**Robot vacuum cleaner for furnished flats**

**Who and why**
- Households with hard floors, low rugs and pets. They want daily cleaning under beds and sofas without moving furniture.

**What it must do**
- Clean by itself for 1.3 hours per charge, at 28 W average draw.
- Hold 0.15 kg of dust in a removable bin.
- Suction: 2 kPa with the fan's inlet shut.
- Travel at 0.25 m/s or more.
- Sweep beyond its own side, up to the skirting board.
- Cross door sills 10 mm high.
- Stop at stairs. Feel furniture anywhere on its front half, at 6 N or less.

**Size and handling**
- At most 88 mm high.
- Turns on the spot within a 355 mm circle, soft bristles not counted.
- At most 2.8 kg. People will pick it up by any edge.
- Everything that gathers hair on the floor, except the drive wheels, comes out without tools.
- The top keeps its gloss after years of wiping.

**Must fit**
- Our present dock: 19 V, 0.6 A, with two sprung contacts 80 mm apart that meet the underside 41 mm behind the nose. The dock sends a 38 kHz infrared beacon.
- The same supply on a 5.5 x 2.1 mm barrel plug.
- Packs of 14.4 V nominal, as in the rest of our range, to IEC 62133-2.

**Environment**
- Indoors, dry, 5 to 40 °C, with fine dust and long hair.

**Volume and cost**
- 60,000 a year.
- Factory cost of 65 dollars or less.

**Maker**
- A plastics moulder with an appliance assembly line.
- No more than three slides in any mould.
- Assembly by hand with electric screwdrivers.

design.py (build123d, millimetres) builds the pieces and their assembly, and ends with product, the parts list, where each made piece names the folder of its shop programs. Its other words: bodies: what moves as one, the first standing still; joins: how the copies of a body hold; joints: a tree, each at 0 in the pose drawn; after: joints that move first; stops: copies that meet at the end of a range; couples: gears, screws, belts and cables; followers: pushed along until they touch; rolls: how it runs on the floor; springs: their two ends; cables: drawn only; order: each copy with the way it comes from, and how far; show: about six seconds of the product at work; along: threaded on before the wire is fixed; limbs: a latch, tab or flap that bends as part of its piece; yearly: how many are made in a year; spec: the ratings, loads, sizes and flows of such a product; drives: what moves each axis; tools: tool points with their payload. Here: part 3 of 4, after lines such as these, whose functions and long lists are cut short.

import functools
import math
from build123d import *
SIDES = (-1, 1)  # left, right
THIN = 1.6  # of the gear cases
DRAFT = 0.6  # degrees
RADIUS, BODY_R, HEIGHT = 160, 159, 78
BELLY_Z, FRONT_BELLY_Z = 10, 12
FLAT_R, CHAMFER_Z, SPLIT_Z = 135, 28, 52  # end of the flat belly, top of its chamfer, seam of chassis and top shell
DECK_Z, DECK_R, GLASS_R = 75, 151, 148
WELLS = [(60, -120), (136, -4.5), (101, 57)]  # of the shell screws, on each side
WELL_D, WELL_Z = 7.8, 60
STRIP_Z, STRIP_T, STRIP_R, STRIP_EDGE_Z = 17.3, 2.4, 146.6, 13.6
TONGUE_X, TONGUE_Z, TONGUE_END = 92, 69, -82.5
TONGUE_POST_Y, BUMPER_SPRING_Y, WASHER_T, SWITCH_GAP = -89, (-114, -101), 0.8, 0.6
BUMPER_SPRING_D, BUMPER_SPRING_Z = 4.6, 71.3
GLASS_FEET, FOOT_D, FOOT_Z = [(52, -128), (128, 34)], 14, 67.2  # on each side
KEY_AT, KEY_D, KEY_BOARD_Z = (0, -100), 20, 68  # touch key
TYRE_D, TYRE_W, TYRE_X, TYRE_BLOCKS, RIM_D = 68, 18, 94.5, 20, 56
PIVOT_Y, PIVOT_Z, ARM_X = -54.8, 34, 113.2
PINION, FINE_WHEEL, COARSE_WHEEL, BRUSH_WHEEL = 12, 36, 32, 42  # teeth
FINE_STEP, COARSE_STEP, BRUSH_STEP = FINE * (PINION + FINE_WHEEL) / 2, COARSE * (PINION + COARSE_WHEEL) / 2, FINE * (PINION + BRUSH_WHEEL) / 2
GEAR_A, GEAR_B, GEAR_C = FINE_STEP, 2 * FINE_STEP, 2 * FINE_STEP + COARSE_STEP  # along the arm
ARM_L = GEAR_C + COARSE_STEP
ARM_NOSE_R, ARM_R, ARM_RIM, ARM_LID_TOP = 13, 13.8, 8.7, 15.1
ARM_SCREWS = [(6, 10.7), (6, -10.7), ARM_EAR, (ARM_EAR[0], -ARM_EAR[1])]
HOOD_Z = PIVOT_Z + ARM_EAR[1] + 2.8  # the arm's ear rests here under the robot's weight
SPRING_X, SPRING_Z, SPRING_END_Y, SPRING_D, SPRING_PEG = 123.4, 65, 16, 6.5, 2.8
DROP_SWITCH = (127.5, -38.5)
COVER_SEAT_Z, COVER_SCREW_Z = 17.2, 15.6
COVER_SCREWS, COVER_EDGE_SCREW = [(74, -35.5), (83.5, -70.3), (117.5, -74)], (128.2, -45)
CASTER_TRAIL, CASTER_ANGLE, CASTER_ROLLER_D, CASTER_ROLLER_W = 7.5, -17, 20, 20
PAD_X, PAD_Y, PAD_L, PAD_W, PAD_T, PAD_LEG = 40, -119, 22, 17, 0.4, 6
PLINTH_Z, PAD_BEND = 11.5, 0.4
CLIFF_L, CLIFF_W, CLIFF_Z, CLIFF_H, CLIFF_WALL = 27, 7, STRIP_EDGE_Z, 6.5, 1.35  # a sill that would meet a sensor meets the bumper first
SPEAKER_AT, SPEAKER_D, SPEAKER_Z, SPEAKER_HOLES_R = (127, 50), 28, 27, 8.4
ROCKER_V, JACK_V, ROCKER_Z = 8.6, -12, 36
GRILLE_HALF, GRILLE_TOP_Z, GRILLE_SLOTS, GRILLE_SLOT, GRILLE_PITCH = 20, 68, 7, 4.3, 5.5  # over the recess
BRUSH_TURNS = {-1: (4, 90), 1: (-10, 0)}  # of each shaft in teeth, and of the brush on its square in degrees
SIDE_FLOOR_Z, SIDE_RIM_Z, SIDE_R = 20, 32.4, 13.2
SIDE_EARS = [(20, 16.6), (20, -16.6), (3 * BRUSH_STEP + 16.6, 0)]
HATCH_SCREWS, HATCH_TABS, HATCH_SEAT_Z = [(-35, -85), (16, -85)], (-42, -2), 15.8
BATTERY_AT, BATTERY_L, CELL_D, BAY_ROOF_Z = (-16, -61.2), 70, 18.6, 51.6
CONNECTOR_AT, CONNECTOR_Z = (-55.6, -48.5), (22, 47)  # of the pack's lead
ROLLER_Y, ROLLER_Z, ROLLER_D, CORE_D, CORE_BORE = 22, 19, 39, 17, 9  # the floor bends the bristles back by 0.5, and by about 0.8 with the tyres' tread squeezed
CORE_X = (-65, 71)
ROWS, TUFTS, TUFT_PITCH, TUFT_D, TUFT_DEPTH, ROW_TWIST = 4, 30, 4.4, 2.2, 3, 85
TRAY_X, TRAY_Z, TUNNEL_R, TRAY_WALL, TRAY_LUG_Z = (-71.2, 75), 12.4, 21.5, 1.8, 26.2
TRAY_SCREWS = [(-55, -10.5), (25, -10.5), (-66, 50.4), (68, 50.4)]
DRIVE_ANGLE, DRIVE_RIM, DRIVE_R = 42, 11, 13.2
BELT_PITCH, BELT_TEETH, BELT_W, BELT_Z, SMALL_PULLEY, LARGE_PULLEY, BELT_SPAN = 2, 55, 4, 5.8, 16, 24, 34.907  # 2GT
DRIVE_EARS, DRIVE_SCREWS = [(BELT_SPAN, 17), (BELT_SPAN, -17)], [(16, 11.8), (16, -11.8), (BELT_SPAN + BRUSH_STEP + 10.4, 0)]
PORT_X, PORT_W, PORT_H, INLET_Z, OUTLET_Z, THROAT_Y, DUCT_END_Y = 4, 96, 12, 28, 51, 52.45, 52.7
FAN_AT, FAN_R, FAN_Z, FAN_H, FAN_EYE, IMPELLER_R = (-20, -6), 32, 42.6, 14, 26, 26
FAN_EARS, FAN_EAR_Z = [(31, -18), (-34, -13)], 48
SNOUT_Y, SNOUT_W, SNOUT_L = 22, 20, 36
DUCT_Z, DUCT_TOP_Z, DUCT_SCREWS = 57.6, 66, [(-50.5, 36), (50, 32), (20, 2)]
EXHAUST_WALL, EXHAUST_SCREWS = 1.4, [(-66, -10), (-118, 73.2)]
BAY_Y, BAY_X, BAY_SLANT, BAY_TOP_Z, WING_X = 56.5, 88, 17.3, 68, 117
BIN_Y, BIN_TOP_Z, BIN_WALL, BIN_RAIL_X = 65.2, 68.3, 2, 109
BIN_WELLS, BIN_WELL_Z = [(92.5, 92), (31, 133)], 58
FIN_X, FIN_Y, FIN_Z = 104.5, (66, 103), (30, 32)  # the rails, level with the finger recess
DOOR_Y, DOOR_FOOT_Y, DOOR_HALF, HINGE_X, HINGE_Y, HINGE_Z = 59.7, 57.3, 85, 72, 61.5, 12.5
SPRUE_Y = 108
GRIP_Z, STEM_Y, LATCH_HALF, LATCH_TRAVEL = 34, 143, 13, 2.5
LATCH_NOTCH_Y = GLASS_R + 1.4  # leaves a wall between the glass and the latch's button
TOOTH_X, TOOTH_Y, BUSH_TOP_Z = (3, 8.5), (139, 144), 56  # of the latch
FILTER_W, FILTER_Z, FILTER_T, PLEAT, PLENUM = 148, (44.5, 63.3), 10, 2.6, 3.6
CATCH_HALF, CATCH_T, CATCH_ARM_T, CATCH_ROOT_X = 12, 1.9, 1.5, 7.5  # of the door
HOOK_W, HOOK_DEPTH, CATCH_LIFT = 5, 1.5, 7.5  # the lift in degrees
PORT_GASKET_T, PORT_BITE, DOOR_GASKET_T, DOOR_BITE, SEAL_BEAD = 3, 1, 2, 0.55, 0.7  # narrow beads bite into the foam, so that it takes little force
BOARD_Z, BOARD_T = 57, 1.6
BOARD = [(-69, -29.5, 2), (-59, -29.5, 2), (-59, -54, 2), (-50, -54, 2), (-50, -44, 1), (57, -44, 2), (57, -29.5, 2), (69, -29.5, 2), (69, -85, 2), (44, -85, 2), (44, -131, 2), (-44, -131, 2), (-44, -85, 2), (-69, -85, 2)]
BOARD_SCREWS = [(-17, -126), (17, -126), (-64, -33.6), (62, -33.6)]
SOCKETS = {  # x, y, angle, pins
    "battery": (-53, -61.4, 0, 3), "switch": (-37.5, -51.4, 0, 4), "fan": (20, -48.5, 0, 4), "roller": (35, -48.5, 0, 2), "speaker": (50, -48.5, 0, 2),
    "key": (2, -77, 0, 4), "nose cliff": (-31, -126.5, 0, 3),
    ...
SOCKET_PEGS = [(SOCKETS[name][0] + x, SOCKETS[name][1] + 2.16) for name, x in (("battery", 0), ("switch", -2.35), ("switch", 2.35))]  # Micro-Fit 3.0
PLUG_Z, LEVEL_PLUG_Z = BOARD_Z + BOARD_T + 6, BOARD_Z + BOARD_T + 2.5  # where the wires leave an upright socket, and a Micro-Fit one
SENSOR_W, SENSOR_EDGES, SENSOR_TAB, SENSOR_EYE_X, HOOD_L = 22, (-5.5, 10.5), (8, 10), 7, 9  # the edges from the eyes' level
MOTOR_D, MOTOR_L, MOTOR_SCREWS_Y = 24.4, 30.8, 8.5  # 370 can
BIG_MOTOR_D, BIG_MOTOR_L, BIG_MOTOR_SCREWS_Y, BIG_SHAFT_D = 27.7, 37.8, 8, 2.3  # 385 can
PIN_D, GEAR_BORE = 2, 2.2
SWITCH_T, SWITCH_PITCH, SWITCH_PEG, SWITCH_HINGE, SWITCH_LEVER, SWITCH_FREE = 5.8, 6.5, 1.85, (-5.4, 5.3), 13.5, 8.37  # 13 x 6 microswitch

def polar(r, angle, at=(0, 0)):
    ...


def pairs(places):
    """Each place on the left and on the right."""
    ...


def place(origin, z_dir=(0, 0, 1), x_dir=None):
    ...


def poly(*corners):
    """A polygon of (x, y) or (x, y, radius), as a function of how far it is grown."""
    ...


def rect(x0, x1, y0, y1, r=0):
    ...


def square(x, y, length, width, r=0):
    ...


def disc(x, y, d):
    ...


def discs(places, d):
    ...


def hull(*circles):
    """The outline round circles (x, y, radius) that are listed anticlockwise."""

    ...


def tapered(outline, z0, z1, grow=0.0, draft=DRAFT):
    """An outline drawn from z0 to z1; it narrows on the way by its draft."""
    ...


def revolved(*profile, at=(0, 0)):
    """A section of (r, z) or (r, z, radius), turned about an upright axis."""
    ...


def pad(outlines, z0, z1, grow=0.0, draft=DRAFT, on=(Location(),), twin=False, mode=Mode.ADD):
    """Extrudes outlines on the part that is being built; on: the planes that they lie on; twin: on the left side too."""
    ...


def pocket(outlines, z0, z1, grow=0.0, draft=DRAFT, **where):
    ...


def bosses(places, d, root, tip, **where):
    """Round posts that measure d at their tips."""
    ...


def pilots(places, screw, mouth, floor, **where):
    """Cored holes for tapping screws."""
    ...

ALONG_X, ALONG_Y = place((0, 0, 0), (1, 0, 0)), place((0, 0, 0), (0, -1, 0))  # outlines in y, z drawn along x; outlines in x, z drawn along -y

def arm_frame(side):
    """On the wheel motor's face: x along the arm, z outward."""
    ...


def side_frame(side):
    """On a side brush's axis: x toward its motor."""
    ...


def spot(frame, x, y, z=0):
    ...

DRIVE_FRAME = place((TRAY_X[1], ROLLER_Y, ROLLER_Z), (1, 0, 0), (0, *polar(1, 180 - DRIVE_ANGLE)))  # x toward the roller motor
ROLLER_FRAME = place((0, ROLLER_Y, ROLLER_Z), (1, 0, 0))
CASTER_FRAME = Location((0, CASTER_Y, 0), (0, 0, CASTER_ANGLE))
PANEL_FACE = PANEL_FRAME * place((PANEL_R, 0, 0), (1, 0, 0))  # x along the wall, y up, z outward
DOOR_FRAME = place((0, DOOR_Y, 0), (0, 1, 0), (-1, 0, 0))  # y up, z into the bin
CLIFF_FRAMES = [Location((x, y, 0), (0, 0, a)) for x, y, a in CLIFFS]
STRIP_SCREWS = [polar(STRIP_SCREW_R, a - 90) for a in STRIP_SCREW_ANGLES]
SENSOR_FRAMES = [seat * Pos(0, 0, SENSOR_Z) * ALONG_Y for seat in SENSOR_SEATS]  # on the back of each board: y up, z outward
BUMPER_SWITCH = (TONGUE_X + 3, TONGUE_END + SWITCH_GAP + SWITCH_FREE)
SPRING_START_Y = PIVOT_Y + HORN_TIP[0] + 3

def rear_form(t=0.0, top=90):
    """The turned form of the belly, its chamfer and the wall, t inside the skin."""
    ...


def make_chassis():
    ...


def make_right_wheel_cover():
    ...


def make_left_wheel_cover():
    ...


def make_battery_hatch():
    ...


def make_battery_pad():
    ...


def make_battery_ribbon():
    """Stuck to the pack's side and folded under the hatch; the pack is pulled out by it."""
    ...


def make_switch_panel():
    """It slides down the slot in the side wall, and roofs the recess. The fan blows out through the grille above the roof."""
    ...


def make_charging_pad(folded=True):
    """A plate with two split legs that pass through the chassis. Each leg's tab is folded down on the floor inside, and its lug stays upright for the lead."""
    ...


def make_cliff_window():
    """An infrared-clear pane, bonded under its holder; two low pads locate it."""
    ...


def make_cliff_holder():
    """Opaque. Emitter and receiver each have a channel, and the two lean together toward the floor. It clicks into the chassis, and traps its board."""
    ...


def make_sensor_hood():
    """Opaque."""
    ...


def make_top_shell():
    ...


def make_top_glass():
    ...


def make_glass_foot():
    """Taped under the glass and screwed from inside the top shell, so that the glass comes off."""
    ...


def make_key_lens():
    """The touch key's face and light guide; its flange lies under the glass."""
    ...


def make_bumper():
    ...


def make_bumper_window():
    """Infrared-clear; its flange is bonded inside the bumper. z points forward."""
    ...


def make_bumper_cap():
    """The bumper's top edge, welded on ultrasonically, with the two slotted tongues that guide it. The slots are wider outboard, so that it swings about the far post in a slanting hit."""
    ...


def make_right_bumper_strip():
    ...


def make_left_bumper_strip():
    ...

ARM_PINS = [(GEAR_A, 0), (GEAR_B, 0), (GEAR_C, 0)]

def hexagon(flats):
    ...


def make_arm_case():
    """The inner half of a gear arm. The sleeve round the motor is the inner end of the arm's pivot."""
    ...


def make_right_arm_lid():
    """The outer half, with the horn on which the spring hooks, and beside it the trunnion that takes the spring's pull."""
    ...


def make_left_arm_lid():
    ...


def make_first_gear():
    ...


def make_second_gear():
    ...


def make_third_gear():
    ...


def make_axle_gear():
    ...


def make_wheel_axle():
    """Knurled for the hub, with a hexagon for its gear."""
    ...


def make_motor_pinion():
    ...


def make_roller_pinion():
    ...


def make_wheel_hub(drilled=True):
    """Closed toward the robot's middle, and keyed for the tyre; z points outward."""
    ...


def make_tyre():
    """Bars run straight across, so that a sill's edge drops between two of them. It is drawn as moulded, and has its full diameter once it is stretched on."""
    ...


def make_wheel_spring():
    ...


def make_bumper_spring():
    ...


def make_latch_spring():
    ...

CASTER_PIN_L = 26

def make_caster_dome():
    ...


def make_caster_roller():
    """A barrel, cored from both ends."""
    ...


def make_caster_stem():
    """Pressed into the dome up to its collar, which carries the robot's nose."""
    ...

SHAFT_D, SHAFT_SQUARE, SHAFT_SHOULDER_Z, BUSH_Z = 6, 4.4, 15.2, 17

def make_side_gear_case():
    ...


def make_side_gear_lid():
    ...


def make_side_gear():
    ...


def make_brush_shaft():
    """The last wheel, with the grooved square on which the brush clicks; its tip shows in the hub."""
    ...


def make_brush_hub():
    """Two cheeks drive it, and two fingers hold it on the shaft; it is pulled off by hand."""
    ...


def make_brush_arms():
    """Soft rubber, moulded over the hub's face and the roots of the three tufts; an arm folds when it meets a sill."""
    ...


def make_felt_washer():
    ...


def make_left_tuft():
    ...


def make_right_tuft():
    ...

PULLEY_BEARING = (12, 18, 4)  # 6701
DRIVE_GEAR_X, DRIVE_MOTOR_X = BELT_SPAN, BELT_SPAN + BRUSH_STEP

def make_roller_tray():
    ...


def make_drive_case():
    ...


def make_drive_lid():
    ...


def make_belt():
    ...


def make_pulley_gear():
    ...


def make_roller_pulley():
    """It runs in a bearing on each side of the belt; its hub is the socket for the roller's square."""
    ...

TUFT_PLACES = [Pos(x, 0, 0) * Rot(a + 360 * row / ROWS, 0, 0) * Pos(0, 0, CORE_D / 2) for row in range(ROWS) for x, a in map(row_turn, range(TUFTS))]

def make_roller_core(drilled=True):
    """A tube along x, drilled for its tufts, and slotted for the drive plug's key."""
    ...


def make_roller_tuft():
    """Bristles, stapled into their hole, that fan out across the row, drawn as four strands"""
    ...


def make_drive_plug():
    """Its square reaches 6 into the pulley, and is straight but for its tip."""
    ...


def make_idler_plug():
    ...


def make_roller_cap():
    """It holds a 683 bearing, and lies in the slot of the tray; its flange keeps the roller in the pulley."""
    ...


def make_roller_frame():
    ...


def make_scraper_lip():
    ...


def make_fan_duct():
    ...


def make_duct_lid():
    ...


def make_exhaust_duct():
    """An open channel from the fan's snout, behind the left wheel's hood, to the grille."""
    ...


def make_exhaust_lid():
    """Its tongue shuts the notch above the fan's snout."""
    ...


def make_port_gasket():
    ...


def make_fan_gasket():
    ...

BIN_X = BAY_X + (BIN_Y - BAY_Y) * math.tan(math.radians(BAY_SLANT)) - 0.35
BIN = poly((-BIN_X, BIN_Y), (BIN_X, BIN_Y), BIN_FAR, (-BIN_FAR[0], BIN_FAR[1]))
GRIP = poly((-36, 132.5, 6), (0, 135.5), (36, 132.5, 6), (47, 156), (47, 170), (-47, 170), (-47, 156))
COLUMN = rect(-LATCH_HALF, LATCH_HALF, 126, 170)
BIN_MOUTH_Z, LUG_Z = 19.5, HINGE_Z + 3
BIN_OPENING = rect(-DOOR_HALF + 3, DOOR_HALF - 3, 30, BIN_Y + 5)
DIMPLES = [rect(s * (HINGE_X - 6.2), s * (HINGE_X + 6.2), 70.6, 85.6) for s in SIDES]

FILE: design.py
def make_bin_base():
    within = lambda t: tapered(disc(0, 0, 2 * (BODY_R - 0.5 - t)), 5, BIN_TOP_Z, draft=DRAFT if t > 1 else 0)
    with BuildPart() as base:
        pad(BIN, BIN_TOP_Z, 5)
        (y0, y1), (z0, z1) = FIN_Y, FIN_Z
        pad(poly((y0, z0 + 0.5), (y0 + 3, z0), (y1, z0), (y1, z1), (y0 + 3, z1), (y0, z1 - 0.5)), BIN_X - 1, FIN_X, draft=0, on=[ALONG_X], twin=True)  # the rails
        add(tapered(BIN, BIN_TOP_Z, 5, -BIN_WALL) & rear_form(BIN_WALL, BIN_TOP_Z), mode=Mode.SUBTRACT)
        # Finger recess, latch column and screw wells
        pad(GRIP, 8, GRIP_Z + BIN_WALL, BIN_WALL)
        pad(COLUMN, 8, BIN_TOP_Z, 2.4)
        pad(discs(BIN_WELLS, 7), 8, BIN_WELL_Z + 2, 1.8, twin=True)
        pad(DIMPLES, 8, BELLY_Z + 4.3, 1.8)
        add(rear_form(0, BIN_TOP_Z), mode=Mode.INTERSECT)
        add((tapered(COLUMN, BIN_TOP_Z, 8, 0.3) & rear_form(BIN_WALL, BIN_TOP_Z)) - tapered(GRIP, 8, GRIP_Z + BIN_WALL, BIN_WALL), mode=Mode.SUBTRACT)
        bosses([(0, STEM_Y)], 9.6, GRIP_Z + 1, BUSH_TOP_Z)
        pad(square(LATCH_HALF - 1, STEM_Y, 4.4, 2), GRIP_Z + 1, BIN_TOP_Z + BIN_WALL - LATCH_TRAVEL, twin=True)  # the latch's stops
        add(tapered(GRIP, 8, GRIP_Z) & within(BIN_WALL - 0.3), mode=Mode.SUBTRACT)
        add([tapered(square(s * (LATCH_HALF + 1), 146, 2.4, 28), GRIP_Z + 1, 9) & rear_form(0.3, BIN_TOP_Z) for s in SIDES])
        # The rear wall wraps over the chassis
        wing = revolved((BODY_R - 2.2, CHAMFER_Z + 0.3), (BODY_R - 0.4, CHAMFER_Z + 0.3), (BODY_R + 0.17, BIN_TOP_Z), (BODY_R - 2.7, BIN_TOP_Z)) & tapered(rect(BIN_RAIL_X - 5, WING_X, 90, 140), BIN_TOP_Z, 20)
        add([wing, wing.mirror(Plane.YZ)])
        # Hinge tabs, and the mouth that the door shuts
        pad([rect(HINGE_X + s * 4.6, HINGE_X + s * 7.6, HINGE_Y - 3, BIN_Y + 1.5, 0.6) for s in SIDES], LUG_Z, BELLY_Z, twin=True)
        pocket(disc(HINGE_Y, HINGE_Z, PIN_D - 0.03), HINGE_X - 8, HINGE_X + 8, draft=0, on=[ALONG_X], twin=True)
        pocket(BIN_OPENING, BIN_TOP_Z, BIN_MOUTH_Z)
        pocket(poly((70.6, 9), (85.6, 9), (85.6, BELLY_Z), (82, BELLY_Z + 2.3), (70.6, BELLY_Z + 2.3)), HINGE_X - 6.2, HINGE_X + 6.2, draft=0, on=[ALONG_X], twin=True)
        pocket(discs(BIN_WELLS, 7), 8, BIN_WELL_Z, twin=True)
        pocket(discs(BIN_WELLS, 2.9), BIN_WELL_Z - 1, BIN_WELL_Z + 3, draft=0, twin=True)
        pocket(disc(0, STEM_Y, 6.7), BUSH_TOP_Z, GRIP_Z - 1)
        pocket(disc(0, SPRUE_Y, 6), BELLY_Z, BELLY_Z + 0.4, draft=60)  # the dimple round the gate's scar
        pad(disc(0, SPRUE_Y, 3.3), BELLY_Z + 1, BELLY_Z)
    return base.part


def make_bin_top():
    top, hook = BIN_TOP_Z + BIN_WALL, DOOR_Y
    with BuildPart() as lid:
        pad(poly(*[(s * x, y) for s in SIDES for x, y in [(BIN_RAIL_X, BIN_Y), (BIN_RAIL_X, 106), (WING_X, 106), (WING_X, 170)][::s]]), BIN_TOP_Z, top, draft=0)
        pad(disc(0, 0, 2 * BODY_R), BIN_TOP_Z, top, draft=0, mode=Mode.INTERSECT)
        pocket(COLUMN, BIN_TOP_Z, top, 0.3, draft=0)
        bosses(BIN_WELLS, 5.4, BIN_TOP_Z, BIN_WELL_Z + 2, twin=True)
        pilots(BIN_WELLS, 2.6, BIN_WELL_Z + 2, BIN_TOP_Z, twin=True)
        # The door's catch: a spring arm along the front edge, and at its free end a ramp, a square hook and a tab for the finger
        front, tip = hook - 2.2, hook - 8
        pad(poly((BIN_Y + 8, top), (BIN_Y + 2, top + CATCH_T), (front, top + CATCH_T), (front, top)), CATCH_ROOT_X, CATCH_HALF, draft=0, on=[ALONG_X])
        pad(rect(-CATCH_HALF, CATCH_ROOT_X, front, BIN_Y - 0.8), top, top + CATCH_ARM_T, draft=0)
        pad(poly((hook, top + CATCH_ARM_T), (front, top + CATCH_T), (tip, top + CATCH_T), (tip, top + 0.7), (hook - 4.4, top + 0.7), (hook - 0.5, top - HOOK_DEPTH), (hook, top - HOOK_DEPTH)), -CATCH_HALF, HOOK_W - CATCH_HALF, draft=0, on=[ALONG_X])
        pad(rect(-CATCH_HALF, 0, tip, front - 0.8), top + 0.7, top + CATCH_T, draft=0)
    return lid.part


def make_bin_latch():
    """Pressed down by the thumb, it frees its teeth from the top shell; they stand beside the stem, so that it does not cock. Its stem and screw show in the finger recess."""
    plate = BIN_TOP_Z + BIN_WALL
    with BuildPart() as latch:
        pad(rect(0.3 - LATCH_HALF, LATCH_HALF - 0.3, 125.75, 155.6, 1), plate, plate + 2, draft=0)
        pad(poly((TOOTH_Y[0], plate + 2), (TOOTH_Y[1], plate + 2), (TOOTH_Y[1], plate + 4.2), (TOOTH_Y[1] - 1.2, plate + 4.2)), *TOOTH_X, draft=0, on=[ALONG_X], twin=True)
        pad(rect(0.6 - LATCH_HALF, LATCH_HALF - 0.6, LATCH_NOTCH_Y + 0.6, 155.4, 1), plate + 2, HEIGHT - 0.3)
        pocket(rect(2.2 - LATCH_HALF, LATCH_HALF - 2.2, LATCH_NOTCH_Y + 2.2, 153.8), plate, HEIGHT - 2)
        pad(rect(-9, 9, 125.75, 127.4), plate, plate - 4)  # a pull on the bin goes through this lip, and spares the stem
        pad(disc(0, STEM_Y, 6.7), plate, GRIP_Z)
        pocket(disc(0, STEM_Y, 3.6), plate + 2, GRIP_Z + 11)
        pilots([(0, STEM_Y)], 2.9, GRIP_Z, GRIP_Z + 12)
    return latch.part


DOOR_TOP = BIN_TOP_Z + BIN_WALL - 0.1
DOOR_DEPTH, FILTER_DEPTH = BIN_Y - DOOR_Y - 0.1, 17.6
FILTER = rect(-PORT_X - FILTER_W / 2, -PORT_X + FILTER_W / 2, *FILTER_Z, 2)
GRID_T, GRID_BARB_Z = 2.4, 1.2
GRID_WINDOW = square(sum(FILTER_Z) / 2, FILTER_DEPTH - GRID_T + GRID_BARB_Z / 2, 8.6, GRID_BARB_Z + 0.2)
DOOR_SEAL = rect(-DOOR_HALF, DOOR_HALF, LUG_Z + 2, DOOR_TOP, 2)
SEAL_SEAT = Location((0, BIN_TOP_Z, BIN_Y - DOOR_Y - DOOR_GASKET_T), (-DRAFT, 0, 0)) * Pos(0, -BIN_TOP_Z)  # the gasket's face, which leans with the bin's front
DOOR_PORTS = [square(-PORT_X, z + PORT_H / 2, PORT_W, PORT_H, 3) for z in (INLET_Z, OUTLET_Z)]


def make_bin_door():
    """It carries both air ports and the filter; z points into the bin."""
    foot, bite = BELLY_Z + 1, LUG_Z + 2
    edge = [(HINGE_X - 8.2, foot), (HINGE_X - 8.2, bite), (HINGE_X + 8.2, bite), (HINGE_X + 8.2, foot), (DOOR_HALF, foot), (DOOR_HALF, DOOR_TOP, 2)]
    outline = poly(*edge, *[(-p[0], *p[1:]) for p in edge[::-1]])
    with BuildPart() as door:
        pad(outline, 0, DOOR_DEPTH)
        pocket(outline, DOOR_DEPTH, 1.8, -1.7)
        pad(rect(1 - DOOR_HALF, DOOR_HALF - 1, bite + 0.2, bite + 1.7), 1, DOOR_DEPTH)
        pocket(rect(-DOOR_HALF - 1, DOOR_HALF + 1, foot + 2.5, DOOR_TOP + 1), -0.2, 3, draft=0, on=[SEAL_SEAT])
        # The beads that bite into the door's gasket and into those of the ports
        add((tapered(DOOR_SEAL, -0.4, DOOR_BITE, -0.8, 0) - tapered(DOOR_SEAL, -0.4, DOOR_BITE, -0.8 - SEAL_BEAD, 0)).moved(SEAL_SEAT))
        crest = BAY_Y + PORT_GASKET_T - PORT_BITE - DOOR_Y
        add([tapered(opening, crest, 0, 1.75 + SEAL_BEAD / 2, -8) - tapered(opening, crest, 0, 1.75 - SEAL_BEAD / 2, 8) for opening in DOOR_PORTS])
        # The foot, and the hinge lugs with their noses
        pad([rect(8.3 - HINGE_X, HINGE_X - 8.3, foot, foot + THIN), *(rect(s * (HINGE_X + 8.3), s * (DOOR_HALF - 0.1), foot, foot + THIN) for s in SIDES)], 0, DOOR_FOOT_Y - DOOR_Y, draft=0)
        pad(rect(HINGE_X - 4.3, HINGE_X + 4.3, HINGE_Z - 2.6, bite + 1), 0, DOOR_DEPTH - 1.7, twin=True)
        pad(rect(HINGE_X - 4.2, HINGE_X + 4.2, HINGE_Z - 2, HINGE_Z + 1), 0, DOOR_FOOT_Y - DOOR_Y, draft=0, twin=True)
        pocket(disc(HINGE_Z, HINGE_Y - DOOR_Y, GEAR_BORE), HINGE_X - 5, DOOR_HALF + 1, draft=0, on=[ALONG_X], twin=True)
        pad(FILTER, 1, FILTER_DEPTH, THIN)
        pocket(FILTER, FILTER_DEPTH, 1.8)
        pocket(GRID_WINDOW, -PORT_X - FILTER_W / 2 - 2, -PORT_X + FILTER_W / 2 + 2, draft=0, on=[ALONG_X])
        pad([square(x - PORT_X, FILTER_Z[0] + 2.8, 1.2, 6) for x in (-64, -32, 0, 32, 64)], 1.8, PLENUM, draft=0)
        pocket(DOOR_PORTS, 0, 1.8, draft=0)
    return door.part


def make_door_gasket():
    with BuildPart() as gasket:
        pad(DOOR_SEAL, 0, DOOR_GASKET_T, draft=0)
        pocket(rect(3 - DOOR_HALF, DOOR_HALF - 3, LUG_Z + 5, DOOR_TOP - 3, 1), 0, DOOR_GASKET_T, draft=0)
    return gasket.part


def make_pleated_filter():
    with BuildPart() as pack:
        pad(FILTER, 0, FILTER_T, -0.15, draft=0)
        pocket([poly((x - 1, FILTER_T), (x + 1, FILTER_T), (x, 0.6)) for x in (PLEAT * k - PORT_X for k in range(-27, 28))], -FILTER_Z[0] - 1.2, 1.2 - FILTER_Z[1], draft=0, on=[ALONG_Y])
    return pack.part


def make_filter_foam():
    """Larger than its frame, so that no dust goes round it."""
    with BuildPart() as foam:
        pad(FILTER, 0, 2, 0.5, draft=0)
    return foam.part


def make_filter_grid():
    """It clicks in at both ends, and is bowed to come out."""
    with BuildPart() as grid:
        pad(FILTER, 0, GRID_T, -0.12, draft=0)
        barbs = [poly(*[(-PORT_X + s * (FILTER_W / 2 + out), z) for out, z in ((-0.2, 0), (0.55, GRID_BARB_Z - 0.2), (0.55, GRID_BARB_Z), (-0.2, GRID_BARB_Z))]) for s in SIDES]
        pad(barbs, -sum(FILTER_Z) / 2 - 4, 4 - sum(FILTER_Z) / 2, draft=0, on=[ALONG_Y])
        pocket([square(-PORT_X + 6 * k, sum(FILTER_Z) / 2 + s * 4.1, 4.6, 6.6) for k in range(-11, 12) for s in SIDES], 0, GRID_T, draft=0)
    return grid.part


def make_inlet_flap():
    """The air lifts it; at rest it keeps the dust in."""
    with BuildPart() as flap:
        pad(rect(-PORT_X - PORT_W / 2 - 1.5, -PORT_X + PORT_W / 2 + 1.5, INLET_Z - 1.5, INLET_Z + PORT_H + 2.7, 1), 0, 0.5, draft=0)
    return flap.part


# ---------------------------------------------------------------- bare boards


def make_main_board():
    with BuildPart() as board:
        pad(poly(*BOARD), 0, BOARD_T, draft=0)
        pocket(discs(BOARD_SCREWS + SOCKET_PEGS, 3), 0, BOARD_T, draft=0)
    return board.part


def plain_board(length, width, thickness, r):
    with BuildPart() as board:
        with BuildSketch():
            RectangleRounded(length, width, r)
        extrude(amount=thickness)
    return board.part


CLIFF_BOARD, KEY_BOARD = (CLIFF_L - 0.5, CLIFF_W - 0.4, 1, 1.5), (KEY_D + 5.6, KEY_D + 5.6, 1, 5)


def make_sensor_board():
    """Its tab stands in a socket of the chassis."""
    (low, high), (tab, depth) = SENSOR_EDGES, SENSOR_TAB
    half = [(tab / 2, low - depth, 1), (tab / 2, low), (SENSOR_W / 2, low, 1), (SENSOR_W / 2, high, 1)]
    with BuildPart() as board:
        pad(poly(*half, *[(-p[0], *p[1:]) for p in half[::-1]]), 0, BOARD_T, draft=0)
    return board.part


def make_cliff_board():
    return plain_board(*CLIFF_BOARD)


def make_key_board():
    return plain_board(*KEY_BOARD)


# ---------------------------------------------------------------- bought parts


def pan_head(d, length, head, height, point):
    """A cross-recessed pan-head screw."""
    with BuildPart() as screw:
        add(revolved((0, -length), (d / 2 - point[0], -length), (d / 2, point[1] - length), (d / 2, 0), (head / 2, 0), (head / 2, height * 0.55), (head / 3, height), (0, height)))
        pocket([square(0, 0, d, d / 4), square(0, 0, d / 4, d)], height, height * 0.4, draft=0)
    return screw.part


def make_tapping_screw(d, length):
    return pan_head(d, length, 1.9 * d, 0.83 * d, (0.4 * d, 0.8 * d))


def make_motor_screw():
    return pan_head(2.5, 4, 5, 2.1, (0.3, 0.3))


def make_pin(d, length):
    with BuildPart() as pin:
        Cylinder(d / 2, length, align=(Align.CENTER, Align.CENTER, Align.MIN))
        chamfer(pin.edges().filter_by(GeomType.CIRCLE), d / 10)
    return pin.part


def make_ring(bore, outside, width):
    """A washer, or one ring of a ball bearing."""
    with BuildPart() as ring:
        with BuildSketch():
            Circle(outside / 2)
            Circle(bore / 2, mode=Mode.SUBTRACT)
        extrude(amount=width)
    return ring.part

def make_motor(d=MOTOR_D, length=MOTOR_L, boss=6.5, shaft=PIN_D, screws=MOTOR_SCREWS_Y, encoder=False):
    """A can motor; its face lies on z = 0."""
    with BuildPart() as motor:
        add(revolved((0, -length), (d / 2, -length, 1), (d / 2, 2.6 - length), (d / 2 - 0.3, 2.9 - length), (d / 2, 3.2 - length), (d / 2, 0, 0.8), (boss / 2, 0), (boss / 2, 1.5), (0, 1.5)))
        pad([square(s * (d / 2 - 4), 0, 0.5, 2.4) for s in SIDES], -length, -length - 2.6, draft=0)  # tags
        if encoder:  # the Hall sensor's board, soldered on the tags
            pad(disc(0, 0, d - 3), -length - 1.2, -length - 2.4, draft=0)
            pad(square(0, 9, 4, 1.6), -length - 2.4, -length - 6, draft=0)
        pocket(disc(0, 0, shaft + 0.06), 2, -length - 3, draft=0)
        pocket([disc(0, s * screws, 2.5) for s in SIDES], 0, -3.5, draft=0)
    return motor.part


def make_motor_shaft(d=PIN_D, length=MOTOR_L, out=6, encoder=False):
    with BuildPart() as shaft:
        pad(disc(0, 0, d), out, -length - (6 if encoder else 0.5), draft=0)
        pad(disc(0, 0, d + 0.04), 2.2, 5.2, draft=0)  # a straight knurl, drawn as a plain band
        if encoder:  # magnet disc
            pad(disc(0, 0, 14), -length - 3.2, -length - 5.7, draft=0)
    return shaft.part


def make_fan_case():
    """The volute of a brushless blower, with its driver underneath; the eye looks up."""
    with BuildPart() as fan:
        pad([disc(0, 0, 2 * FAN_R), rect(3 - SNOUT_L, 0, SNOUT_Y - SNOUT_W / 2, SNOUT_Y + SNOUT_W / 2 - 0.1)], 0, FAN_H, draft=0)
        pad(square(SNOUT_Y, FAN_H / 2, SNOUT_W - 2.4, FAN_H - 2.4, 1), -SNOUT_L, 3 - SNOUT_L, draft=0, on=[ALONG_X])
        pad([hull((x, y, 3.6), (x * 0.85, y * 0.85, 3.6)) for x, y in FAN_EARS], FAN_EAR_Z - FAN_Z, FAN_EAR_Z - FAN_Z + 2, draft=0)
        pad(disc(0, -3, 22), 0, -4, draft=0)
        pocket([disc(0, 0, 2 * FAN_R - 2.6), rect(-SNOUT_L - 1, 0, SNOUT_Y - SNOUT_W / 2 + 2.2, SNOUT_Y + SNOUT_W / 2 - 2.2)], 2.1, FAN_H - 2.1, draft=0)
        pocket(disc(0, 0, FAN_EYE), FAN_H / 2, FAN_H, draft=0)
        pocket(disc(0, 0, 3.06), -3, 3, draft=0)
        pocket(discs(FAN_EARS, 2.9), 0, FAN_H, draft=0)
    return fan.part


def make_fan_impeller():
    with BuildPart() as impeller:
        add(revolved((0, -2.9), (1.5, -2.9), (1.5, 2.6), (IMPELLER_R, 2.6), (IMPELLER_R, 3.6), (7, 3.6), (4, 7), (0, 7)))
        pad(poly((12, 0), (12, 0.8), (22.6, 12), (23.2, 11.2)), 3.6, FAN_H - 3.4, draft=0, on=[Rot(0, 0, 40 * k) for k in range(9)])
        add(revolved((FAN_EYE / 2, FAN_H - 3.4), (IMPELLER_R, FAN_H - 3.4), (IMPELLER_R, FAN_H - 2.6), (FAN_EYE / 2, FAN_H - 2.6)))  # shroud
    return impeller.part


def make_battery():
    """Four 18650 cells and their protection board in a shrunk sleeve."""
    with BuildPart() as pack:
        pad(square(0, CELL_D, 2 * CELL_D, 2 * CELL_D, CELL_D / 2), -BATTERY_L / 2, BATTERY_L / 2, draft=0, on=[ALONG_X])
    return pack.part


def make_battery_connector():
    """A Micro-Fit 3.0 plug and receptacle of three poles, drawn mated as one piece"""
    length = CONNECTOR_Z[1] - CONNECTOR_Z[0]
    with BuildPart() as pair:
        pad(rect(-1.5, 3.5, -4.85, 4.85), 0, length, draft=0)
        pad(rect(-3.5, -1.5, -1.7, 1.7), length / 2 - 8, length / 2 + 3, draft=0)  # latch
    return pair.part


def make_switch_case():
    with BuildPart() as case:
        pad(rect(-6.4, 6.4, -1.5, 5), 0, SWITCH_T, draft=0)
        pad([square(x, -3.25, 0.5, 3.5) for x in (-5.08, 0, 5.08)], SWITCH_T / 2 - 0.6, SWITCH_T / 2 + 0.6, draft=0)
        pocket([disc(s * SWITCH_PITCH / 2, 0, 2) for s in SIDES], 0, SWITCH_T, draft=0)
        pocket(disc(*SWITCH_HINGE, 1.3), SWITCH_T / 2 - 1.7, SWITCH_T / 2 + 1.7, draft=0)
    return case.part


def make_switch_lever():
    with BuildPart() as lever:
        with Locations(Location((*SWITCH_HINGE, SWITCH_T / 2), (0, 0, 12.5))):
            Cylinder(0.6, 3.2)
            Box(SWITCH_LEVER, 0.3, 3.2, align=(Align.MIN, Align.CENTER, Align.CENTER))
    return lever.part


def make_rocker_housing():
    with BuildPart() as housing:
        pad(square(0, 0, 21, 15, 1), 0, 2, draft=0)
        pad(square(0, 0, 18.9, 12.7), 0, -12.5, draft=0)
        pad([poly((s * 9.4, -2.02), (s * 10.15, -2.4), (s * 9.4, -8)) for s in SIDES], -2.8, 2.8, draft=0, on=[ALONG_Y])  # snap wedges
        pad([square(x, 0, 0.8, 4.8) for x in (0, -7)], -12.5, -20, draft=0)
        pocket(square(0, 0, 16.9, 11.3), 2, -4.6, draft=0)
        pocket(disc(0, 1, 1.3), -6.1, 6.1, draft=0, on=[ALONG_Y])
    return housing.part


def make_rocker():
    with BuildPart() as rocker:
        tilted = [ALONG_Y * Location((0, 1), 10)]
        pad(poly((0, 1.3), (7.6, 2.9), (8, 0), (7.6, -2), (-7.6, -2), (-8, 0), (-7.6, 2.9)), -5.5, 5.5, draft=0, on=tilted)
        pad(disc(0, 0, 1.2), -6.05, 6.05, draft=0, on=tilted)
    return rocker.part


def make_jack():
    with BuildPart() as jack:
        add(revolved((0, -13), (3.25, -13), (3.25, -8), (4, -8), (4, 0), (5, 0), (5, 2), (2.8, 2), (2.8, -7), (1, -7), (1, 1), (0, 1)))
    return jack.part


def make_jack_nut():
    with BuildPart() as nut:
        pad(hexagon(10), 0, 2, draft=0)
        pocket(disc(0, 0, 8), 0, 2, draft=0)
    return nut.part


def make_speaker():
    """Its cone looks down."""
    with BuildPart() as speaker:
        add(revolved((SPEAKER_D / 2 - 2, 0), (SPEAKER_D / 2, 0), (SPEAKER_D / 2, 1.2), (11, 2.6), (6.75, 2.6), (6.75, 5), (0, 5), (0, 1), (5, 1.8)))
    return speaker.part


# ---------------------------------------------------------------- assembly

OVER = Rot(180, 0, 0)
ARMS, BRUSH_CASES = [arm_frame(s) for s in SIDES], [side_frame(s) for s in SIDES]
BRUSH_MOTORS = [frame * Pos(3 * BRUSH_STEP, 0, SIDE_RIM_Z + THIN) * OVER for frame in BRUSH_CASES]
BRUSH_SHAFTS = [side_frame(s) * Rot(0, 0, BRUSH_TURNS[s][0] * 360 / BRUSH_WHEEL) for s in SIDES]
BRUSH_HUBS = [shaft * Rot(0, 0, BRUSH_TURNS[s][1]) for s, shaft in zip(SIDES, BRUSH_SHAFTS)]
ROLLER_MOTOR = DRIVE_FRAME * Pos(DRIVE_MOTOR_X, 0, 0)
ROLLER_TUFTS = [Pos(0, ROLLER_Y, ROLLER_Z) * at for at in TUFT_PLACES]
ROLLER_CAP = ROLLER_FRAME * Pos(0, 0, CORE_X[0] - 1.6) * OVER
CASTER_AXLE = CASTER_FRAME * place((0, -CASTER_TRAIL, CASTER_ROLLER_D / 2), (1, 0, 0))
ROCKER_FRAME = PANEL_FACE * Pos(ROCKER_V, ROCKER_Z)
SWITCHES = [Pos(s * x, y, z + SWITCH_T * (s < 0)) * (OVER if s < 0 else Rot(0, 0, 180)) for (x, y), z in ((DROP_SWITCH, HOOD_Z + 2), (BUMPER_SWITCH, TONGUE_Z - 0.2)) for s in SIDES]


def from_below(places, z):
    return [Pos(x, y, z) * OVER for x, y in places]


def from_above(places, z, frames=(Location(),)):
    return [frame * Pos(x, y, z) for frame in frames for x, y in places]


if __name__ == "__main__":
    small_screw, screw, long_screw, large_screw = (make_tapping_screw(*size) for size in ((2.2, 6.5), (2.6, 8), (2.6, 9.5), (2.9, 9.5)))
    motor_screw, motor_pinion, side_gear, gasket = make_motor_screw(), make_motor_pinion(), make_side_gear(), make_port_gasket()
    arm_case, first_gear, second_gear, third_gear, axle_gear = make_arm_case(), make_first_gear(), make_second_gear(), make_third_gear(), make_axle_gear()
    brush_shaft, left_tuft, right_tuft, roller_tuft = make_brush_shaft(), make_left_tuft(), make_right_tuft(), make_roller_tuft()
    axle_z = TYRE_X - ARM_X
    assembly = Compound(children=[
        Location() * make_chassis(),  # Chassis-1
        Location() * make_left_wheel_cover(),  # Left wheel cover-1
        Location() * make_right_wheel_cover(),  # Right wheel cover-1
        Location() * make_battery_hatch(),  # Battery hatch-1
        Pos(*BATTERY_AT, FRONT_BELLY_Z + 2) * make_battery(),  # Battery-1
        *[place((BATTERY_AT[0], BATTERY_AT[1] + s * CELL_D, FRONT_BELLY_Z + 6.5 + CELL_D), (0, s, 0)) * make_battery_pad() for s in SIDES],  # Battery pad
        Pos(BATTERY_AT[0], BATTERY_AT[1] + CELL_D, FRONT_BELLY_Z + 2) * make_battery_ribbon(),  # Battery ribbon-1
        Pos(*CONNECTOR_AT, CONNECTOR_Z[0]) * make_battery_connector(),  # Battery connector-1
        *[at * make_charging_pad() for at in from_above(pairs([(PAD_X, PAD_Y)]), PLINTH_Z - PAD_T)],  # Charging pad
        *[at * Pos(0, 0, CLIFF_Z) * make_cliff_window() for at in CLIFF_FRAMES],  # Cliff window
        *[at * Pos(0, 0, CLIFF_Z) * make_cliff_holder() for at in CLIFF_FRAMES],  # Cliff holder
        *[at * Pos(0, 0, CLIFF_Z + CLIFF_H + 1) * OVER * make_cliff_board() for at in CLIFF_FRAMES],  # Cliff board
        PANEL_FACE * make_switch_panel(),  # Switch panel-1
        ROCKER_FRAME * make_rocker_housing(),  # Rocker housing-1
        ROCKER_FRAME * make_rocker(),  # Rocker-1
        PANEL_FACE * Pos(JACK_V, ROCKER_Z) * make_jack(),  # Jack-1
        PANEL_FACE * Pos(JACK_V, ROCKER_Z, -4) * make_jack_nut(),  # Jack nut-1
        Pos(*SPEAKER_AT, SPEAKER_Z) * make_speaker(),  # Speaker-1
        Pos(0, 0, BOARD_Z) * make_main_board(),  # Main board-1
        *[at * make_sensor_board() for at in SENSOR_FRAMES],  # Sensor board
        *[at * Pos(0, 0, BOARD_T) * make_sensor_hood() for at in SENSOR_FRAMES],  # Sensor hood
        Location() * make_top_shell(),  # Top shell-1
        Pos(*KEY_AT, KEY_BOARD_Z) * make_key_board(),  # Key board-1
        Pos(*KEY_AT, KEY_BOARD_Z + 1) * make_key_lens(),  # Key lens-1
        Pos(0, 0, DECK_Z) * make_top_glass(),  # Top glass-1
        *[at * make_glass_foot() for at in from_above(pairs(GLASS_FEET), FOOT_Z)],  # Glass foot
        Location() * make_bumper(),  # Bumper-1
        ALONG_Y * make_bumper_window(),  # Bumper window-1
        Location() * make_bumper_cap(),  # Bumper cap-1
        Location() * make_left_bumper_strip(),  # Left bumper strip-1
        Location() * make_right_bumper_strip(),  # Right bumper strip-1
        *[place((s * TONGUE_X, BUMPER_SPRING_Y[0], BUMPER_SPRING_Z), (0, 1, 0)) * make_bumper_spring() for s in SIDES],  # Bumper spring
        *[at * make_ring(2.7, 8, WASHER_T) for at in from_above(pairs([(TONGUE_X, TONGUE_POST_Y)]), TONGUE_Z + 2.2)],  # Tongue washer
        *[at * make_switch_case() for at in SWITCHES],  # Microswitch
        *[at * make_switch_lever() for at in SWITCHES],  # Microswitch lever
        *[at * arm_case for at in ARMS],  # Arm case
        ARMS[0] * make_left_arm_lid(),  # Left arm lid-1
        ARMS[1] * make_right_arm_lid(),  # Right arm lid-1
        *[at * make_motor(encoder=True) for at in ARMS],  # Wheel motor
        *[at * make_motor_shaft(encoder=True) for at in ARMS],  # Wheel motor shaft
        *[at * Pos(0, 0, 1.85) * motor_pinion for at in ARMS + BRUSH_MOTORS],  # Motor pinion
        *[at * Pos(GEAR_A, 0, 0) * first_gear for at in ARMS],  # First gear
        *[at * Pos(GEAR_B, 0, 0) * second_gear for at in ARMS],  # Second gear
        *[at * Pos(GEAR_C, 0, 0) * third_gear for at in ARMS],  # Third gear
        *[at * Pos(ARM_L, 0, 0) * axle_gear for at in ARMS],  # Axle gear
        *[at * Pos(ARM_L, 0, 0) * make_wheel_axle() for at in ARMS],  # Wheel axle
        *[at * Pos(ARM_L, 0, -3.4) * make_ring(5, 6.9, 5) for at in ARMS],  # Axle bearing inner
        *[at * Pos(ARM_L, 0, -3.4) * make_ring(7, 11, 5) for at in ARMS],  # Axle bearing outer
        *[at * Pos(ARM_L, 0, axle_z) * make_wheel_hub() for at in ARMS],  # Wheel hub
        *[at * Pos(ARM_L, 0, axle_z) * make_tyre() for at in ARMS],  # Tyre
        *[at * make_pin(PIN_D, 10) for at in from_above(ARM_PINS[:1], 0.6, ARMS)],  # Short pin
        *[at * make_pin(PIN_D, 14) for at in from_above(ARM_PINS[1:], 0.6, ARMS)],  # Long pin
        *[place((s * SPRING_X, SPRING_START_Y, SPRING_Z), (0, 1, 0)) * make_wheel_spring() for s in SIDES],  # Wheel spring
        CASTER_FRAME * make_caster_dome(),  # Caster dome-1
        CASTER_FRAME * make_caster_stem(),  # Caster stem-1
        CASTER_AXLE * make_caster_roller(),  # Caster roller-1
        CASTER_AXLE * Pos(0, 0, -CASTER_PIN_L / 2) * make_pin(PIN_D, CASTER_PIN_L),  # Caster pin-1
        *[at * make_side_gear_case() for at in BRUSH_CASES],  # Side gear case
        *[at * make_side_gear_lid() for at in BRUSH_CASES],  # Side gear lid
        *[at * make_motor() for at in BRUSH_MOTORS],  # Brush motor
        *[at * make_motor_shaft() for at in BRUSH_MOTORS],  # Brush motor shaft
        *[at * Pos(k * BRUSH_STEP, 0, z) * side_gear for at in BRUSH_CASES for k, z in ((1, 22.05), (2, 25.45))],  # Side gear
        *[at * brush_shaft for at in BRUSH_SHAFTS],  # Brush shaft
        *[at * make_pin(PIN_D, 12) for at in from_above([(BRUSH_STEP, 0), (2 * BRUSH_STEP, 0)], 21, BRUSH_CASES) + [DRIVE_FRAME * Pos(DRIVE_GEAR_X, 0, 0.6)]],  # Gear pin
        *[at * Pos(0, 0, SHAFT_SHOULDER_Z) * make_felt_washer() for at in BRUSH_CASES],  # Felt washer
        *[at * make_brush_hub() for at in BRUSH_HUBS],  # Brush hub
        *[at * make_brush_arms() for at in BRUSH_HUBS],  # Brush arms
        *[BRUSH_HUBS[0] * Rot(0, 0, 120 * k) * left_tuft for k in range(3)],  # Left tuft
        *[BRUSH_HUBS[1] * Rot(0, 0, 120 * k) * right_tuft for k in range(3)],  # Right tuft
        Location() * make_roller_tray(),  # Roller tray-1
        DRIVE_FRAME * make_drive_case(),  # Drive case-1
        DRIVE_FRAME * make_drive_lid(),  # Drive lid-1
        ROLLER_MOTOR * make_motor(BIG_MOTOR_D, BIG_MOTOR_L, 10, BIG_SHAFT_D, BIG_MOTOR_SCREWS_Y),  # Roller motor-1
        ROLLER_MOTOR * make_motor_shaft(BIG_SHAFT_D, BIG_MOTOR_L, 7),  # Roller motor shaft-1
        ROLLER_MOTOR * Pos(0, 0, 2.1) * make_roller_pinion(),  # Roller pinion-1
        DRIVE_FRAME * Pos(DRIVE_GEAR_X, 0, 0) * make_pulley_gear(),  # Pulley gear-1
        DRIVE_FRAME * make_roller_pulley(),  # Roller pulley-1
        DRIVE_FRAME * Pos(0, 0, BELT_Z) * make_belt(),  # Belt-1
        DRIVE_FRAME * make_ring(PULLEY_BEARING[0], 13.9, PULLEY_BEARING[2]),  # Pulley bearing inner-1
        DRIVE_FRAME * make_ring(14, *PULLEY_BEARING[1:]),  # Pulley bearing outer-1
        DRIVE_FRAME * Pos(0, 0, DRIVE_RIM) * make_ring(3, 4.3, 3),  # Lid bearing inner-1
        DRIVE_FRAME * Pos(0, 0, DRIVE_RIM) * make_ring(4.4, 7, 3),  # Lid bearing outer-1
        Pos(0, ROLLER_Y, ROLLER_Z) * make_roller_core(),  # Roller core-1
        *[at * roller_tuft for at in ROLLER_TUFTS],  # Roller tuft
        DRIVE_FRAME * Pos(0, 0, CORE_X[1] - TRAY_X[1]) * OVER * make_drive_plug(),  # Drive plug-1
        ROLLER_FRAME * Pos(0, 0, CORE_X[0]) * make_idler_plug(),  # Idler plug-1
        ROLLER_CAP * Pos(0, 0, -7) * make_pin(3, 10),  # Roller pin-1
        ROLLER_CAP * make_ring(3, 4.3, 3),  # Cap bearing inner-1
        ROLLER_CAP * make_ring(4.4, 7, 3),  # Cap bearing outer-1
        ROLLER_CAP * make_roller_cap(),  # Roller cap-1
        Location() * make_roller_frame(),  # Roller frame-1
        Location() * make_scraper_lip(),  # Scraper lip-1
        Pos(*FAN_AT, FAN_Z) * make_fan_case(),  # Fan-1
        Pos(*FAN_AT, FAN_Z) * make_fan_impeller(),  # Fan impeller-1
        Pos(*FAN_AT, FAN_Z + FAN_H) * make_fan_gasket(),  # Fan gasket-1
        Location() * make_fan_duct(),  # Fan duct-1
        Location() * make_duct_lid(),  # Duct lid-1
        Location() * make_exhaust_duct(),  # Exhaust duct-1
        Location() * make_exhaust_lid(),  # Exhaust lid-1
        *[place((PORT_X, y, z + PORT_H / 2), (0, 1, 0)) * gasket for y, z in ((THROAT_Y, INLET_Z), (DUCT_END_Y, OUTLET_Z), (BAY_Y, INLET_Z), (BAY_Y, OUTLET_Z))],  # Port gasket
        Location() * make_bin_base(),  # Bin base-1
        Location() * make_bin_top(),  # Bin top-1
        Location() * make_bin_latch(),  # Bin latch-1
        Pos(0, STEM_Y, BUSH_TOP_Z) * make_latch_spring(),  # Latch spring-1
        Pos(0, STEM_Y, GRIP_Z - 0.5) * make_ring(3.2, 7, 0.5),  # Latch washer-1
        DOOR_FRAME * make_bin_door(),  # Bin door-1
        *[place((s * HINGE_X - 8, HINGE_Y, HINGE_Z), (1, 0, 0)) * make_pin(PIN_D, 16) for s in SIDES],  # Hinge pin
        DOOR_FRAME * Pos(0, 0, 1.8) * make_inlet_flap(),  # Inlet flap-1
        DOOR_FRAME * Pos(0, 0, PLENUM) * make_pleated_filter(),  # Pleated filter-1
        DOOR_FRAME * Pos(0, 0, PLENUM + FILTER_T) * make_filter_foam(),  # Filter foam-1
        DOOR_FRAME * Pos(0, 0, FILTER_DEPTH - GRID_T) * make_filter_grid(),  # Filter grid-1
        DOOR_FRAME * SEAL_SEAT * make_door_gasket(),  # Door gasket-1
        *[at * large_screw for at in from_below(pairs(WELLS), WELL_Z)],  # Shell screw
        Pos(0, STEM_Y, GRIP_Z - 0.5) * OVER * large_screw,  # Latch screw-1
        *[at * screw for at in from_below(pairs(COVER_SCREWS), COVER_SCREW_Z) + from_below(HATCH_SCREWS, FRONT_BELLY_Z + 2.2)],  # Cover screw
        *[at * screw for at in from_below(pairs(BIN_WELLS), BIN_WELL_Z)],  # Bin screw
        *[at * screw for at in from_above(TRAY_SCREWS, TRAY_LUG_Z + 2) + from_above(DRIVE_EARS, THIN, [DRIVE_FRAME])],  # Tray screw
        *[at * screw for at in from_below(pairs(GLASS_FEET), FOOT_Z - 1.8)],  # Foot screw
        *[at * screw for at in from_above(FAN_EARS, FAN_EAR_Z + 2, [Pos(*FAN_AT)])],  # Fan screw
        *[at * screw for at in from_above(BOARD_SCREWS, BOARD_Z + BOARD_T)],  # Board screw
        *[at * long_screw for at in from_above(SIDE_EARS, SIDE_RIM_Z + THIN, BRUSH_CASES)],  # Side drive screw
        *[at * long_screw for at in from_above(DUCT_SCREWS, DUCT_TOP_Z + THIN) + from_above(EXHAUST_SCREWS, GRILLE_TOP_Z + EXHAUST_WALL)],  # Duct screw
        *[at * small_screw for at in from_below(pairs([COVER_EDGE_SCREW]), COVER_SCREW_Z)],  # Edge screw
        *[at * small_screw for at in from_below(pairs(STRIP_SCREWS), STRIP_Z + 1.2)],  # Strip screw
        *[at * small_screw for at in from_above(pairs([(TONGUE_X, TONGUE_POST_Y)]), TONGUE_Z + 2.2 + WASHER_T)],  # Tongue screw
        *[at * small_screw for at in from_above(ARM_SCREWS, ARM_RIM + THIN, ARMS)],  # Arm screw
        *[at * small_screw for at in from_above(DRIVE_SCREWS, DRIVE_RIM + THIN, [DRIVE_FRAME])],  # Drive screw
        *[at * motor_screw for at in from_above([(0, s * MOTOR_SCREWS_Y) for s in SIDES], THIN, ARMS + BRUSH_MOTORS) + from_above([(0, s * BIG_MOTOR_SCREWS_Y) for s in SIDES], THIN, [ROLLER_MOTOR])],  # Motor screw
    ])


# ---------------------------------------------------------------- product

UP, DOWN, AHEAD, BACK, RIGHT, LEFT = [0, 0, 1], [0, 0, -1], [0, -1, 0], [0, 1, 0], [1, 0, 0], [-1, 0, 0]
HANDS = [(1, -1, "left"), (2, 1, "right")]  # number of the copy, side, name
WHITE, BLACK, DARK = "#f1eeec plastic", "black plastic", "#2b2c30 plastic"


def copies(name, *numbers):
    return [f"{name}-{n}" for n in numbers]


def way(frame, x=0, y=0, z=1):
    return [a - b for a, b in zip(spot(frame, x, y, z), spot(frame, 0, 0))]


def made(material, finish, *names, **more):
    return {name: {"folder": name.lower().replace(" ", "_"), "material": material, "finish": finish, **more} for name in names}


def bought(what, *names, **more):
    return {name: {"bought": what, **more} for name in names}


def motor(what, name, grams, shaft_grams, screws):
    threads = [{"male": False, "d": 2.5, "pitch": 0.45, "from": [0, s * screws, 0], "to": [0, s * screws, -3.5]} for s in SIDES]
    return bought(what, name, material="steel", finish="zinc steel", grams=grams, threads=threads) | bought(what, name + " shaft", material="steel", finish="steel", grams=shaft_grams)


def put(parts, direction, travel=25, **more):
    return {"put": [parts] if isinstance(parts, str) else parts, "from": direction, "travel": travel, **more}


def group(name, first, *steps):
    return {"group": name, "steps": [{"put": [first] if isinstance(first, str) else first}, *steps]}


def hinge(name, on, frame, x=0, z=0, axis=None, **more):
    return {"name": name, "type": "hinge", "on": on, "moves": name, "at": spot(frame, x, 0, z), "axis": axis or way(frame), **more}


def mesh(follows, drive, ratio, *between):
    return {"follows": follows, "drive": drive, "ratio": ratio, "between": list(between)}


def lead(socket, colours, *points, d=1, body="chassis", side=1):
    """Wires from their socket on the main board. The crimped plugs at their ends are left out"""
    x, y, angle, _ = SOCKETS[socket]
    start, leaving = ([(x, y + 1, LEVEL_PLUG_Z), (x, y + 13.5, LEVEL_PLUG_Z)], BACK) if socket in ("battery", "switch") else ([(x, y, PLUG_Z)], UP)
    return wires(colours, [*start, *((side * p[0], *p[1:]) for p in points)], leaving, angle, d, body)


def wires(colours, points, leaving, angle, d, body="chassis"):
    """Side by side, in a row that starts at this angle; the last point lies on that body."""
    path = [Vector(p) for p in points]
    legs = [(b - a).normalized() for a, b in zip(path, path[1:])]
    headings = [(a + b).normalized() for a, b in zip([Vector(leaving)] + legs, legs + legs[-1:])]
    across = [Vector(*polar(1, angle))]
    for heading in headings:
        across.append((across[-1] - heading * across[-1].dot(heading)).normalized())
    on, colours = ["chassis"] * (len(points) - 1) + [body], colours.split()
    return [{"d": d, "finish": colour + " plastic", "through": [[b, tuple(p + a * (d + 0.1) * (k - (len(colours) - 1) / 2)), tuple(h)] for b, p, a, h in zip(on, path, across[1:], headings)]} for k, colour in enumerate(colours)]


pieces = {
    **made("ABS", WHITE, "Chassis", "Left wheel cover", "Right wheel cover", "Battery hatch", "Switch panel", "Top shell", "Bumper", "Bumper cap", "Left bumper strip", "Right bumper strip", "Roller frame", "Bin base", "Bin top", "Bin door", "Bin latch"),
    **made("ABS", BLACK, "Arm case", "Drive case", "Drive lid", "Drive plug", "Idler plug", "Roller cap", "Glass foot", "Cliff holder", "Sensor hood"),
    **made("ABS", DARK, "Wheel hub", "Roller tray"),
    **made("ABS", "#6d7484 plastic", "Fan duct", "Duct lid", "Exhaust duct", "Exhaust lid", "Filter grid"),
    **made("ABS", "#c9c9c4 plastic", "Roller core"),
    **made("PC", "#141418 plastic", "Cliff window", "Bumper window"),
    **made("PC", "#c8ccd2 plastic", "Key lens"),
    **made("acetal (POM)", "white plastic", "First gear", "Third gear", "Side gear", "Pulley gear", "Roller pulley"),
    **made("acetal (POM)", BLACK, "Caster dome", "Caster roller", "Left arm lid", "Right arm lid", "Side gear case", "Side gear lid"),
    **made("PA6", "#e6dcc0 plastic", "Second gear", "Axle gear"),
    **made("PA6", "#e8963c plastic", "Brush shaft"),
    **made("PA6", "#c6c3ab plastic", "Brush hub"),
    **made("TPU", "#c6c3a0 rubber", "Brush arms"),
    **made("rubber NR", "black rubber", "Tyre", "Scraper lip"),
    **made("rubber EPDM", "grey rubber", "Inlet flap"),
    **made("foam", "black foam", "Port gasket", "Fan gasket", "Door gasket", "Filter foam", "Battery pad"),
    **made("felt", "grey felt", "Felt washer"),
    **made("brass C360", "brass", "Motor pinion", "Roller pinion"),
    **made("brass C260", "nickel", "Charging pad", set=True),
    **made("cold-heading steel C10C", "blackened steel", "Wheel axle", "Caster stem"),
    **made("spring steel", "steel", "Wheel spring", "Bumper spring", "Latch spring"),
    **made("FR4", "green", "Main board", "Sensor board", "Cliff board", "Key board"),
    **bought("toughened glass 3 mm, white on the back, ground to size", "Top glass", material="glass", finish="#f4f4f2 paint", grams=508),
    **bought("lithium-ion pack 4S 18650, 14.4 V 3200 mAh, with protection board and thermistor", "Battery", material="steel", finish="#2f62b5 plastic", grams=205),
    **bought("self-adhesive polyester pull tab, 15 x 28 x 0.2", "Battery ribbon", material="pet", finish="#d8d8d4 plastic", grams=0.1, flexible=True),
    **bought("Micro-Fit 3.0 in-line plug and receptacle, 3 poles, 5 A", "Battery connector", material="pa66", finish=BLACK, grams=1.6),
    **motor("brushed DC motor 370 with Hall encoder, 12 V 2 W, 6500 rpm, 0.018 N m stalled, knurled shaft", "Wheel motor", 54, 2.8, MOTOR_SCREWS_Y),
    **motor("brushed DC motor 370, 12 V 2 W, 6500 rpm, 0.018 N m stalled, knurled shaft", "Brush motor", 49, 0.9, MOTOR_SCREWS_Y),
    **motor("brushed DC motor 385, 12 V 6 W, 9500 rpm, 0.05 N m stalled, knurled shaft", "Roller motor", 74, 1.5, BIG_MOTOR_SCREWS_Y),
    **bought("brushless DC motor with 52 mm impeller and volute, 14.4 V 20 W, 19500 rpm, 2 kPa shut off, with driver and speed signal", "Fan", material="pbt", finish=BLACK, grams=68),
    **bought("brushless DC motor with 52 mm impeller and volute, 14.4 V 20 W, 19500 rpm, 2 kPa shut off, with driver and speed signal", "Fan impeller", material="pbt", finish="white plastic", grams=16),
    **bought("timing belt round-tooth 2 mm, 4 wide, endless, 110 long, 55 teeth", "Belt", material="rubber", finish="black rubber", grams=0.6, flexible=True),
    **bought("subminiature microswitch with lever, 13 x 6, 3 A", "Microswitch", material="pbt", finish=BLACK, grams=0.5),
    **bought("subminiature microswitch with lever, 13 x 6, 3 A", "Microswitch lever", material="stainless steel 301", finish="stainless steel", grams=0.1),
    **bought("KCD1 snap-in rocker switch for a 19.2 x 13 cut-out, 1-pole, 6 A", "Rocker housing", material="pa66", finish=BLACK, grams=2.8),
    **bought("KCD1 snap-in rocker switch for a 19.2 x 13 cut-out, 1-pole, 6 A", "Rocker", material="pa66", finish=BLACK, grams=0.9),
    **bought("JACK 5.5x2.1", "Jack"),
    **bought("panel nut M8 x 1", "Jack nut", material="brass", finish="nickel", grams=0.6, threads=[{"male": False, "d": 8, "pitch": 1, "from": [0, 0, 0], "to": [0, 0, 2]}]),
    **bought("mylar-cone loudspeaker, 28 mm, 8 ohm, 0.5 W", "Speaker", material="steel", finish="black paint", grams=5.5),
    **bought("pleated HEPA filter 148 x 19 x 10", "Pleated filter", material="paper", finish="white paper", grams=7),
    **bought("nylon bristle bundle, 0.2 mm filaments", "Left tuft", "Right tuft", material="nylon", finish="#d8d2bd plastic", grams=0.5, flexible=True),
    **bought("nylon bristle tuft, 0.15 mm filaments, with staple", "Roller tuft", material="nylon", finish="#101114 plastic", grams=0.1, flexible=True),
    **bought("BEARING 685", "Axle bearing inner", "Axle bearing outer"),
    **bought("thin-section ball bearing 6701-ZZ, 12 x 18 x 4", "Pulley bearing inner", material="steel", finish="steel", grams=1.2),
    **bought("thin-section ball bearing 6701-ZZ, 12 x 18 x 4", "Pulley bearing outer", material="steel", finish="steel", grams=1.8),

    **bought("BEARING 683", "Cap bearing inner", "Cap bearing outer", "Lid bearing inner", "Lid bearing outer"),
    **bought("ISO2338 2x10", "Short pin"), **bought("ISO2338 2x12", "Gear pin"), **bought("ISO2338 2x14", "Long pin"),
    **bought("steel pin 3 x 10, knurled at one end", "Roller pin", material="steel", finish="zinc steel", grams=0.5),
    **bought("steel pin 2 x 16, knurled at one end", "Hinge pin", material="steel", finish="zinc steel", grams=0.4),
    **bought("steel pin 2 x 26", "Caster pin", material="steel", finish="zinc steel", grams=0.6),
    **bought("large washer DIN 9021 M2.5", "Tongue washer", material="steel", finish="zinc steel", grams=0.3), **bought("ISO7089 M3", "Latch washer"),
    **bought("ISO7045 M2.5x4", "Motor screw"),  # with a locking patch
    **bought("TAPPING 2.9x9.5", "Shell screw", "Latch screw"),
    **bought("TAPPING 2.6x9.5", "Side drive screw", "Duct screw"),
    **bought("TAPPING 2.6x8", "Cover screw", "Bin screw", "Tray screw", "Fan screw", "Board screw", "Foot screw"),
    **bought("TAPPING 2.2x6.5", "Edge screw", "Strip screw", "Tongue screw", "Arm screw", "Drive screw"),
}

roller_tufts, sensors = copies("Roller tuft", *range(1, ROWS * TUFTS + 1)), range(1, len(SENSOR_FRAMES) + 1)
